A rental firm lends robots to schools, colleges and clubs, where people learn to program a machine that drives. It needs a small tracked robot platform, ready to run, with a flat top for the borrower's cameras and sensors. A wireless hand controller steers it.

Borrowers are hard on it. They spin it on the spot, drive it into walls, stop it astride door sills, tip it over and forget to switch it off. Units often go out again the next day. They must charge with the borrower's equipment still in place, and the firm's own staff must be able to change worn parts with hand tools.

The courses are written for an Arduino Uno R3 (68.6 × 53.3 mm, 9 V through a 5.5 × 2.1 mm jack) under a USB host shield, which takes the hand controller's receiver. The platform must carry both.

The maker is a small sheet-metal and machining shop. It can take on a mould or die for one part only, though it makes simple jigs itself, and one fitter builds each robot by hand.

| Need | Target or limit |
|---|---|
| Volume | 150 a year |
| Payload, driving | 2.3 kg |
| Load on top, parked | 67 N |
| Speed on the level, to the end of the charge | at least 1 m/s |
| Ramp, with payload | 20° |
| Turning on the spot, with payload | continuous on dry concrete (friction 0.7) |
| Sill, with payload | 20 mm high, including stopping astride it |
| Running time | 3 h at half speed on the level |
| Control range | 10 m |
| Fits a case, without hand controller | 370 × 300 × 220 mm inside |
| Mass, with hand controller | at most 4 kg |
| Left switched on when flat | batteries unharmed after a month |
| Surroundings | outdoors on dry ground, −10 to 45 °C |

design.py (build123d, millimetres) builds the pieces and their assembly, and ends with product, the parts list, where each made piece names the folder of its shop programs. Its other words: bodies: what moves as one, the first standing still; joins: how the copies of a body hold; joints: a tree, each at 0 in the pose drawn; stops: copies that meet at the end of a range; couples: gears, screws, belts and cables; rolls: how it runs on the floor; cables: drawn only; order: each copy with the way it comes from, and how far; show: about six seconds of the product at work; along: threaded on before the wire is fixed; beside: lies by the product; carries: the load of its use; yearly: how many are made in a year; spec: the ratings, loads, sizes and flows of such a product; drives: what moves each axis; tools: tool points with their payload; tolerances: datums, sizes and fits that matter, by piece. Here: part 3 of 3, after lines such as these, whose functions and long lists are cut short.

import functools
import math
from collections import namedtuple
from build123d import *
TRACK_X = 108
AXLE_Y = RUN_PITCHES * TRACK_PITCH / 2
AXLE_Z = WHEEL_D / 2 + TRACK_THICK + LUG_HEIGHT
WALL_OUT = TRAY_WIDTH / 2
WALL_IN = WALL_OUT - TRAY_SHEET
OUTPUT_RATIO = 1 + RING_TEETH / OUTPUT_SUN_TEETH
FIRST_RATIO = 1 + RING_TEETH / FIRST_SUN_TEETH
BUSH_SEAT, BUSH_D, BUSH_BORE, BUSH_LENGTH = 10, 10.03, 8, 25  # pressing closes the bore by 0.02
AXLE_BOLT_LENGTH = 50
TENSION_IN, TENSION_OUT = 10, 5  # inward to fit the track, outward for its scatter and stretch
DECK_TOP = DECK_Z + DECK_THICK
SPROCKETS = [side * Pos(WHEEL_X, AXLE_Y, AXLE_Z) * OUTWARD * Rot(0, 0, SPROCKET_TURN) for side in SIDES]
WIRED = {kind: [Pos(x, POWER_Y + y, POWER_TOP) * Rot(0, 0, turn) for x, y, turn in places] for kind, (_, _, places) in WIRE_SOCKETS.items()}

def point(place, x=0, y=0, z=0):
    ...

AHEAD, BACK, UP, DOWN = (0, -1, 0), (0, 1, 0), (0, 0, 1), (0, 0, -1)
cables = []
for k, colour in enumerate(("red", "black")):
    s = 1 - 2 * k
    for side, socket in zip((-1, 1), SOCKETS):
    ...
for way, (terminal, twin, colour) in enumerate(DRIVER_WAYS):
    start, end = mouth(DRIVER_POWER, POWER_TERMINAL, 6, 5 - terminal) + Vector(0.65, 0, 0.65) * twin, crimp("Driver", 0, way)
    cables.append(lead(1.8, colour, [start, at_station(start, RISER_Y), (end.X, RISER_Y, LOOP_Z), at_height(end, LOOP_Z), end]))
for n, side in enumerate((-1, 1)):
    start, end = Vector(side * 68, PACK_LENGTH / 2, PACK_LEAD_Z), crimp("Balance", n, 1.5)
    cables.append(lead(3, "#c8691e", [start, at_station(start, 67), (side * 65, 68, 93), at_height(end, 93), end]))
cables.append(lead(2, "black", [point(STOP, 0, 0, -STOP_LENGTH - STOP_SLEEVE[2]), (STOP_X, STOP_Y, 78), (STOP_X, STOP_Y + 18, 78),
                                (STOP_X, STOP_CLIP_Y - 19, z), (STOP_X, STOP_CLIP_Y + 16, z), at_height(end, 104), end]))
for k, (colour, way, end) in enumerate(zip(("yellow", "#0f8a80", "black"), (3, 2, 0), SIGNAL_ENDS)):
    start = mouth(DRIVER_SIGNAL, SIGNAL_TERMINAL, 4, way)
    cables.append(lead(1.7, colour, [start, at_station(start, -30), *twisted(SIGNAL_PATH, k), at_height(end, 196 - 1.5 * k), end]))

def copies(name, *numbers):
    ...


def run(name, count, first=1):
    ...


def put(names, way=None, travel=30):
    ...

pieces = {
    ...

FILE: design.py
    **{name: {"bought": size} for name, size in (  # liquid thread lock would craze ABS and polycarbonate, so screws near them have a nylon patch
        ("Wheel screw, thread lock", "ISO7045 M3x16"), ("Motor screw, thread lock", "ISO7045 M3x8"), ("Cradle screw, nylon patch", "ISO7045 M3x8"),
        ("Floor screw, nylon patch", "ISO7045 M3x10"), ("Post screw, nylon patch", "ISO7045 M3x10"),
        ("Holder screw, nylon patch", "ISO7045 M3x8"), ("Holder button screw, nylon patch", "ISO7380 M3x6"),
        ("Driver screw", "ISO7045 M3x16"), ("Power board screw, nylon patch", "ISO7045 M3x8"), ("Controller screw", "ISO7045 M3x8"),
        ("Hoop screw, nylon patch", "ISO7045 M3x12"), ("Hoop nut", "CLINCH M3"),
        ("Cradle nut", "CLINCH M3"), ("Strap nut", "CLINCH M4"), ("Retaining clip", "DIN6799 3.2"),
        ("Axle bolt", f"ISO4017 M6x{AXLE_BOLT_LENGTH}"), ("Axle washer", "ISO7089 M6"), ("Axle nut", "ISO7040 M6"),
        ("Clamp washer", "ISO7089 M5"), ("Clamp nut", "ISO7040 M5"))}}

DRIVER_UNIT = ["Driver heat sink-1", "Driver board-1", "Driver power terminal-1", "Driver signal terminal-1", *run("Driver capacitor", 2), "Driver mode switch-1"]
CONTROLLER_UNIT = [f"Controller {part}-1" for part in ("board", "digital header", "power header", "USB socket", "power jack", "chip", "reset button")] + run("Controller capacitor", 2)
SHIELD_UNIT = [f"Shield {part}-1" for part in ("board", "digital header", "power header", "USB socket", "chip", "regulator", "crystal")]
GAMEPAD_UNIT = [f"Gamepad {part}-1" for part in ("face", "back", "left grip", "right grip", "cross", "button A", "button B", "button X", "button Y", "home key", "lamp")]
GAMEPAD_UNIT += run("Gamepad stick", 2) + run("Gamepad key", 4)
BOARD_SOCKETS, BOARD_PLUGS = (run(f"Battery {part}", 2) + [name for kind in WIRED for name in run(f"{kind} {part}", len(WIRED[kind]))] for part in ("socket", "plug"))

bodies, joints, stops, couples, drives, battery_order = {"frame": ["Tray-1"]}, [], [], [], [], []
joins = [[bead, "Tray-1", "weld"] for bead in run("Corner weld", 4)]  # TIG, outside corner seams
joins += [[part, "Power board-1", "solder"] for part in BOARD_SOCKETS]
joins += [[clip, "Tray-1", "glue"] for clip in run("Cable clip", 2)] + [["Cable clip-3", "Deck-1", "glue"]]
joins += [[name, "Hoop-1", "press"] for name in run("Hoop nut", 4)]
joins += [["Main switch-1", "Tray-1", "snap"]]
joins += [["Radio receiver-1", "Shield USB socket-1", "press"], ["Barrel plug-1", "Controller power jack-1", "press"],
          ["Signal plug-1", "Shield digital header-1", "press"], ["Ground plug-1", "Shield digital header-1", "press"],
          ["Shield digital header-1", "Controller digital header-1", "press"], ["Shield power header-1", "Controller power header-1", "press"],
          *([plug, socket, "press"] for plug, socket in zip(BOARD_PLUGS, BOARD_SOCKETS))]
order = [{"group": "chassis", "steps": [put(["Tray-1"]), put(run("Corner weld", 4), UP, 50), put(run("Strap nut", 2), DOWN, 10)]}, put(["@chassis"])]

for n, side, s in ((1, "left", -1), (2, "right", 1)):
    out, inward = (s, 0, 0), (-s, 0, 0)
    sprocket, idler, tension, rotor_body, carrier_body = (f"{side} {part}" for part in ("sprocket", "idler", "tension", "rotor", "first carrier"))
    sprocket_screws, idler_screws = run("Wheel screw, thread lock", 4, 4 * n - 3), run("Wheel screw, thread lock", 4, 4 * n + 5)
    bumpers = run("Foam bumper", 6, 6 * n - 5)
    tab_bumpers, wall_bumpers = bumpers[0::3] + bumpers[1::3], bumpers[2::3]
    bodies[sprocket] = [f"Gearbox output-{n}", *run("Output planet", 3, 3 * n - 2), f"Drive hub-{n}", f"Hub screw, thread lock-{n}", f"Toothed wheel-{n}", f"Wheel plate-{n}", *sprocket_screws]
    bodies[carrier_body] = [f"First carrier-{n}", *run("First planet", 3, 3 * n - 2)]
    bodies[rotor_body] = [f"Motor rotor-{n}"]
    bodies[tension] = [f"Tension bracket-{n}", f"Axle sleeve-{n}", f"Axle bolt-{n}", *copies("Axle washer", n, n + 2), f"Axle nut-{n}"]
    bodies[idler] = [f"Toothed wheel-{n + 2}", f"Wheel plate-{n + 2}", f"Idler hub-{n}", f"Idler bush-{n}", *idler_screws]
    joints += [{"name": name, "type": "hinge", "on": "frame", "moves": name, "at": [s * WALL_IN, s * AXLE_Y, AXLE_Z], "axis": [1, 0, 0]} for name in (sprocket, carrier_body, rotor_body)]
    joints += [{"name": tension, "type": "slide", "on": "frame", "moves": tension, "at": [s * WALL_OUT, -s * AXLE_Y, AXLE_Z], "axis": [0, -s, 0],
                "range": [-TENSION_IN, TENSION_OUT], "holds_by": [f"Tension bracket-{n}", "Tray-1"]},
               {"name": idler, "type": "hinge", "on": tension, "moves": idler, "at": [s * TRACK_X, -s * AXLE_Y, AXLE_Z], "axis": [1, 0, 0]}]
    stops += [{"joint": tension, "at": end, "between": [f"Axle bolt-{n}", "Tray-1"]} for end in (-TENSION_IN, TENSION_OUT)]
    couples += [{"follows": idler, "drive": sprocket, "between": copies("Toothed wheel", n + 2, n), "belt": f"Track-{n}"},
                {"follows": carrier_body, "drive": sprocket, "ratio": OUTPUT_RATIO, "between": [f"First carrier-{n}", f"Gearbox output-{n}"], "unit": True},
                {"follows": rotor_body, "drive": carrier_body, "ratio": FIRST_RATIO, "between": [f"Motor rotor-{n}", f"First carrier-{n}"], "unit": True}]
    drives.append({"joint": sprocket, "by": [f"Motor can-{n}", f"Motor rotor-{n}"], "rated": 0.72, "peak": 3.8, "speed": 265 * 6})  # speed at 24 V, stall at 22.2 V
    joins += [[f"Idler bush-{n}", f"Idler hub-{n}", "press"], [f"Foam pad-{n}", f"Battery strap-{n}", "glue"], [f"Foam pad-{n + 2}", f"Battery cradle-{n}", "glue"],
              *([name, f"Battery cradle-{n}", "glue"] for name in tab_bumpers), *([name, "Tray-1", "glue"] for name in wall_bumpers),
              *([name, f"Battery cradle-{n}", "press"] for name in run("Cradle nut", 2, 2 * n - 1)), [f"Strap nut-{n}", "Tray-1", "press"],
              [f"Retaining clip-{n}", f"Thumb screw-{n}", "snap"], [f"Track-{n}", f"Track cord-{n}", "overmould"]]
    gearmotor = [f"{part}-{n}" for part in ("Gearbox housing", "Gearbox output", "First carrier", "Motor can", "Motor rotor", "Motor end cap")]
    gearmotor += run("Gearbox bearing", 2, 2 * n - 1) + run("Motor magnet", 2, 2 * n - 1) + run("Output planet", 3, 3 * n - 2) + run("First planet", 3, 3 * n - 2)
    order += [put(gearmotor, inward, 25), put(run("Motor screw, thread lock", 4, 4 * n - 3), out),
              {"group": f"{side} drive wheel", "steps": [put([f"Drive hub-{n}"]), put([f"Toothed wheel-{n}"], out), put([f"Wheel plate-{n}"], out), put(sprocket_screws, out)]},
              put([f"@{side} drive wheel"], out),
              put([f"Hub screw, thread lock-{n}"], (point(SPROCKETS[n - 1], 0, 1) - point(SPROCKETS[n - 1])), 15),
              put([f"Tension bracket-{n}"], out), put([f"Clamp bolt-{n}"], out),
              put([f"Clamp washer-{n}"], inward, 15), put([f"Clamp nut-{n}"], inward, 15),
              {"group": f"{side} idler wheel", "steps": [put([f"Idler hub-{n}"]), put([f"Idler bush-{n}"], inward), put([f"Toothed wheel-{n + 2}"], out),
                                                       put([f"Wheel plate-{n + 2}"], out), put(idler_screws, out),
                                                       put([f"Axle sleeve-{n}"], out, 35), put([f"Axle bolt-{n}"], out, 55), put([f"Axle washer-{n}"], inward)]},
              put([f"@{side} idler wheel"], out), put([f"Axle washer-{n + 2}"], inward, 15), put([f"Axle nut-{n}"], inward, 15),
              {"group": f"{side} track", "steps": [put([f"Track cord-{n}"]), {"put": [f"Track-{n}"], "in_place": "wound"}]},  # on the mould's mandrel
              # The track is endless: with the idler slid in, it is hooked on the sprocket and lifted over the idler's teeth
              {"put": [f"@{side} track"], "in_place": "wound"}]
    battery_order += [{"group": f"{side} cradle", "steps": [put([f"Battery cradle-{n}"]), put(run("Cradle nut", 2, 2 * n - 1), UP, 10), put([f"Foam pad-{n + 2}"], UP), put(tab_bumpers, UP)]},
                      put([f"@{side} cradle"], UP, 60), put(run("Cradle screw, nylon patch", 2, 2 * n - 1), DOWN), put(wall_bumpers, inward, 10), put([f"Battery-{n}"], UP, 60),
                      {"group": f"{side} strap", "steps": [put([f"Battery strap-{n}"]), put([f"Foam pad-{n}"], DOWN, 10), put([f"Thumb screw-{n}"], UP, 15),
                                                          put([f"Retaining clip-{n}"], inward, 10)]},
                      put([f"@{side} strap"], UP, 60)]

order += [
    put(["Main switch-1"], BACK), put(run("Cable clip", 2), UP, 60),
    {"group": "driver", "steps": [put(["Electronics plate-1"]), put(run("Board spacer", 4), UP), put(DRIVER_UNIT, UP), put(run("Driver screw", 4), UP)]},
    put(["@driver"], UP, 60), put(run("Floor screw, nylon patch", 4, 5), DOWN),
    {"group": "power board", "steps": [put(["Power board-1"]), put(BOARD_SOCKETS, UP), put(run("Power board post", 4), DOWN), put(run("Power board screw, nylon patch", 4), UP)]},
    put(["@power board"], UP, 60), put(run("Floor screw, nylon patch", 4, 9), DOWN),
    *battery_order, put(BOARD_PLUGS, UP), put(run("Deck standoff", 4), UP, 60), put(run("Floor screw, nylon patch", 4), DOWN),
    {"group": "deck", "steps": [
        put(["Deck-1"]), put(run("Holder post", 4), UP), put(run("Post screw, nylon patch", 4), DOWN), put(["Board holder-1"], UP),
        put(run("Holder screw, nylon patch", 2) + run("Holder button screw, nylon patch", 2), UP),
        put(CONTROLLER_UNIT, UP), put(run("Controller screw", 3), UP), put(SHIELD_UNIT, UP), put(["Radio receiver-1"], AHEAD),
        put(["Stop button-1"], UP, 40), put(["Stop nut-1"], DOWN), put(["Cable clip-3"], DOWN),
        put(["Hoop-1"], UP), put(run("Hoop nut", 4), UP, 10),  # in the shop the nuts are pressed in before the hoop comes to the deck
        put(run("Hoop screw, nylon patch", 4), DOWN)]},
    put(["@deck"], UP), put(run("Deck screw, nylon patch", 4), UP), put(["Barrel plug-1"], AHEAD), put(["Signal plug-1", "Ground plug-1"], UP),
    {"put": run("Cable tie", 2), "in_place": "tied"},
    put(GAMEPAD_UNIT, AHEAD, 60)]

product = {
    "name": "Small tracked robot platform",
    "yearly": 150,
    "pieces": pieces,
    "bodies": bodies,
    "joins": joins,
    "joints": joints,
    "stops": stops,
    "couples": couples,
    "drives": drives,
    "tools": [{"on": "Deck-1", "at": [0, 0, DECK_TOP], "payload_kg": 2.3}],
    "rolls": {"along": [0, 1, 0], "wheels": [["left sprocket", "Toothed wheel-1"], ["right sprocket", "Toothed wheel-2"]]},
    "cables": cables,
    "order": order,
    "beside": GAMEPAD_UNIT,
    "tolerances": {"Idler bush": {"features": [{"at": [BUSH_D / 2, 0, BUSH_LENGTH / 2], "size": [-0.006, 0.006]}]}},
    "carries": [{"on": ["Deck-1"], "newtons": 23}],
    "show": [{"move": {"roll": 500}, "seconds": 2}, {"move": {"roll": 150}, "seconds": 1.5}, {"move": {"roll": 400}, "seconds": 1}, {"move": {"roll": 0}, "seconds": 2}],
    "spec": {"grams": 2785 + 285,  # the robot, and the gamepad with its cells
             "volts": 22.2, "watts": 14, "run_hours": 3,  # on average, at half speed on the level; 65 W in a loaded turn
             "use": "vehicle, outdoor", "celsius": [-10, 45],  # on dry ground: the tray is open
             "loads": [{"on": "Deck-1", "newtons": 67}]}}
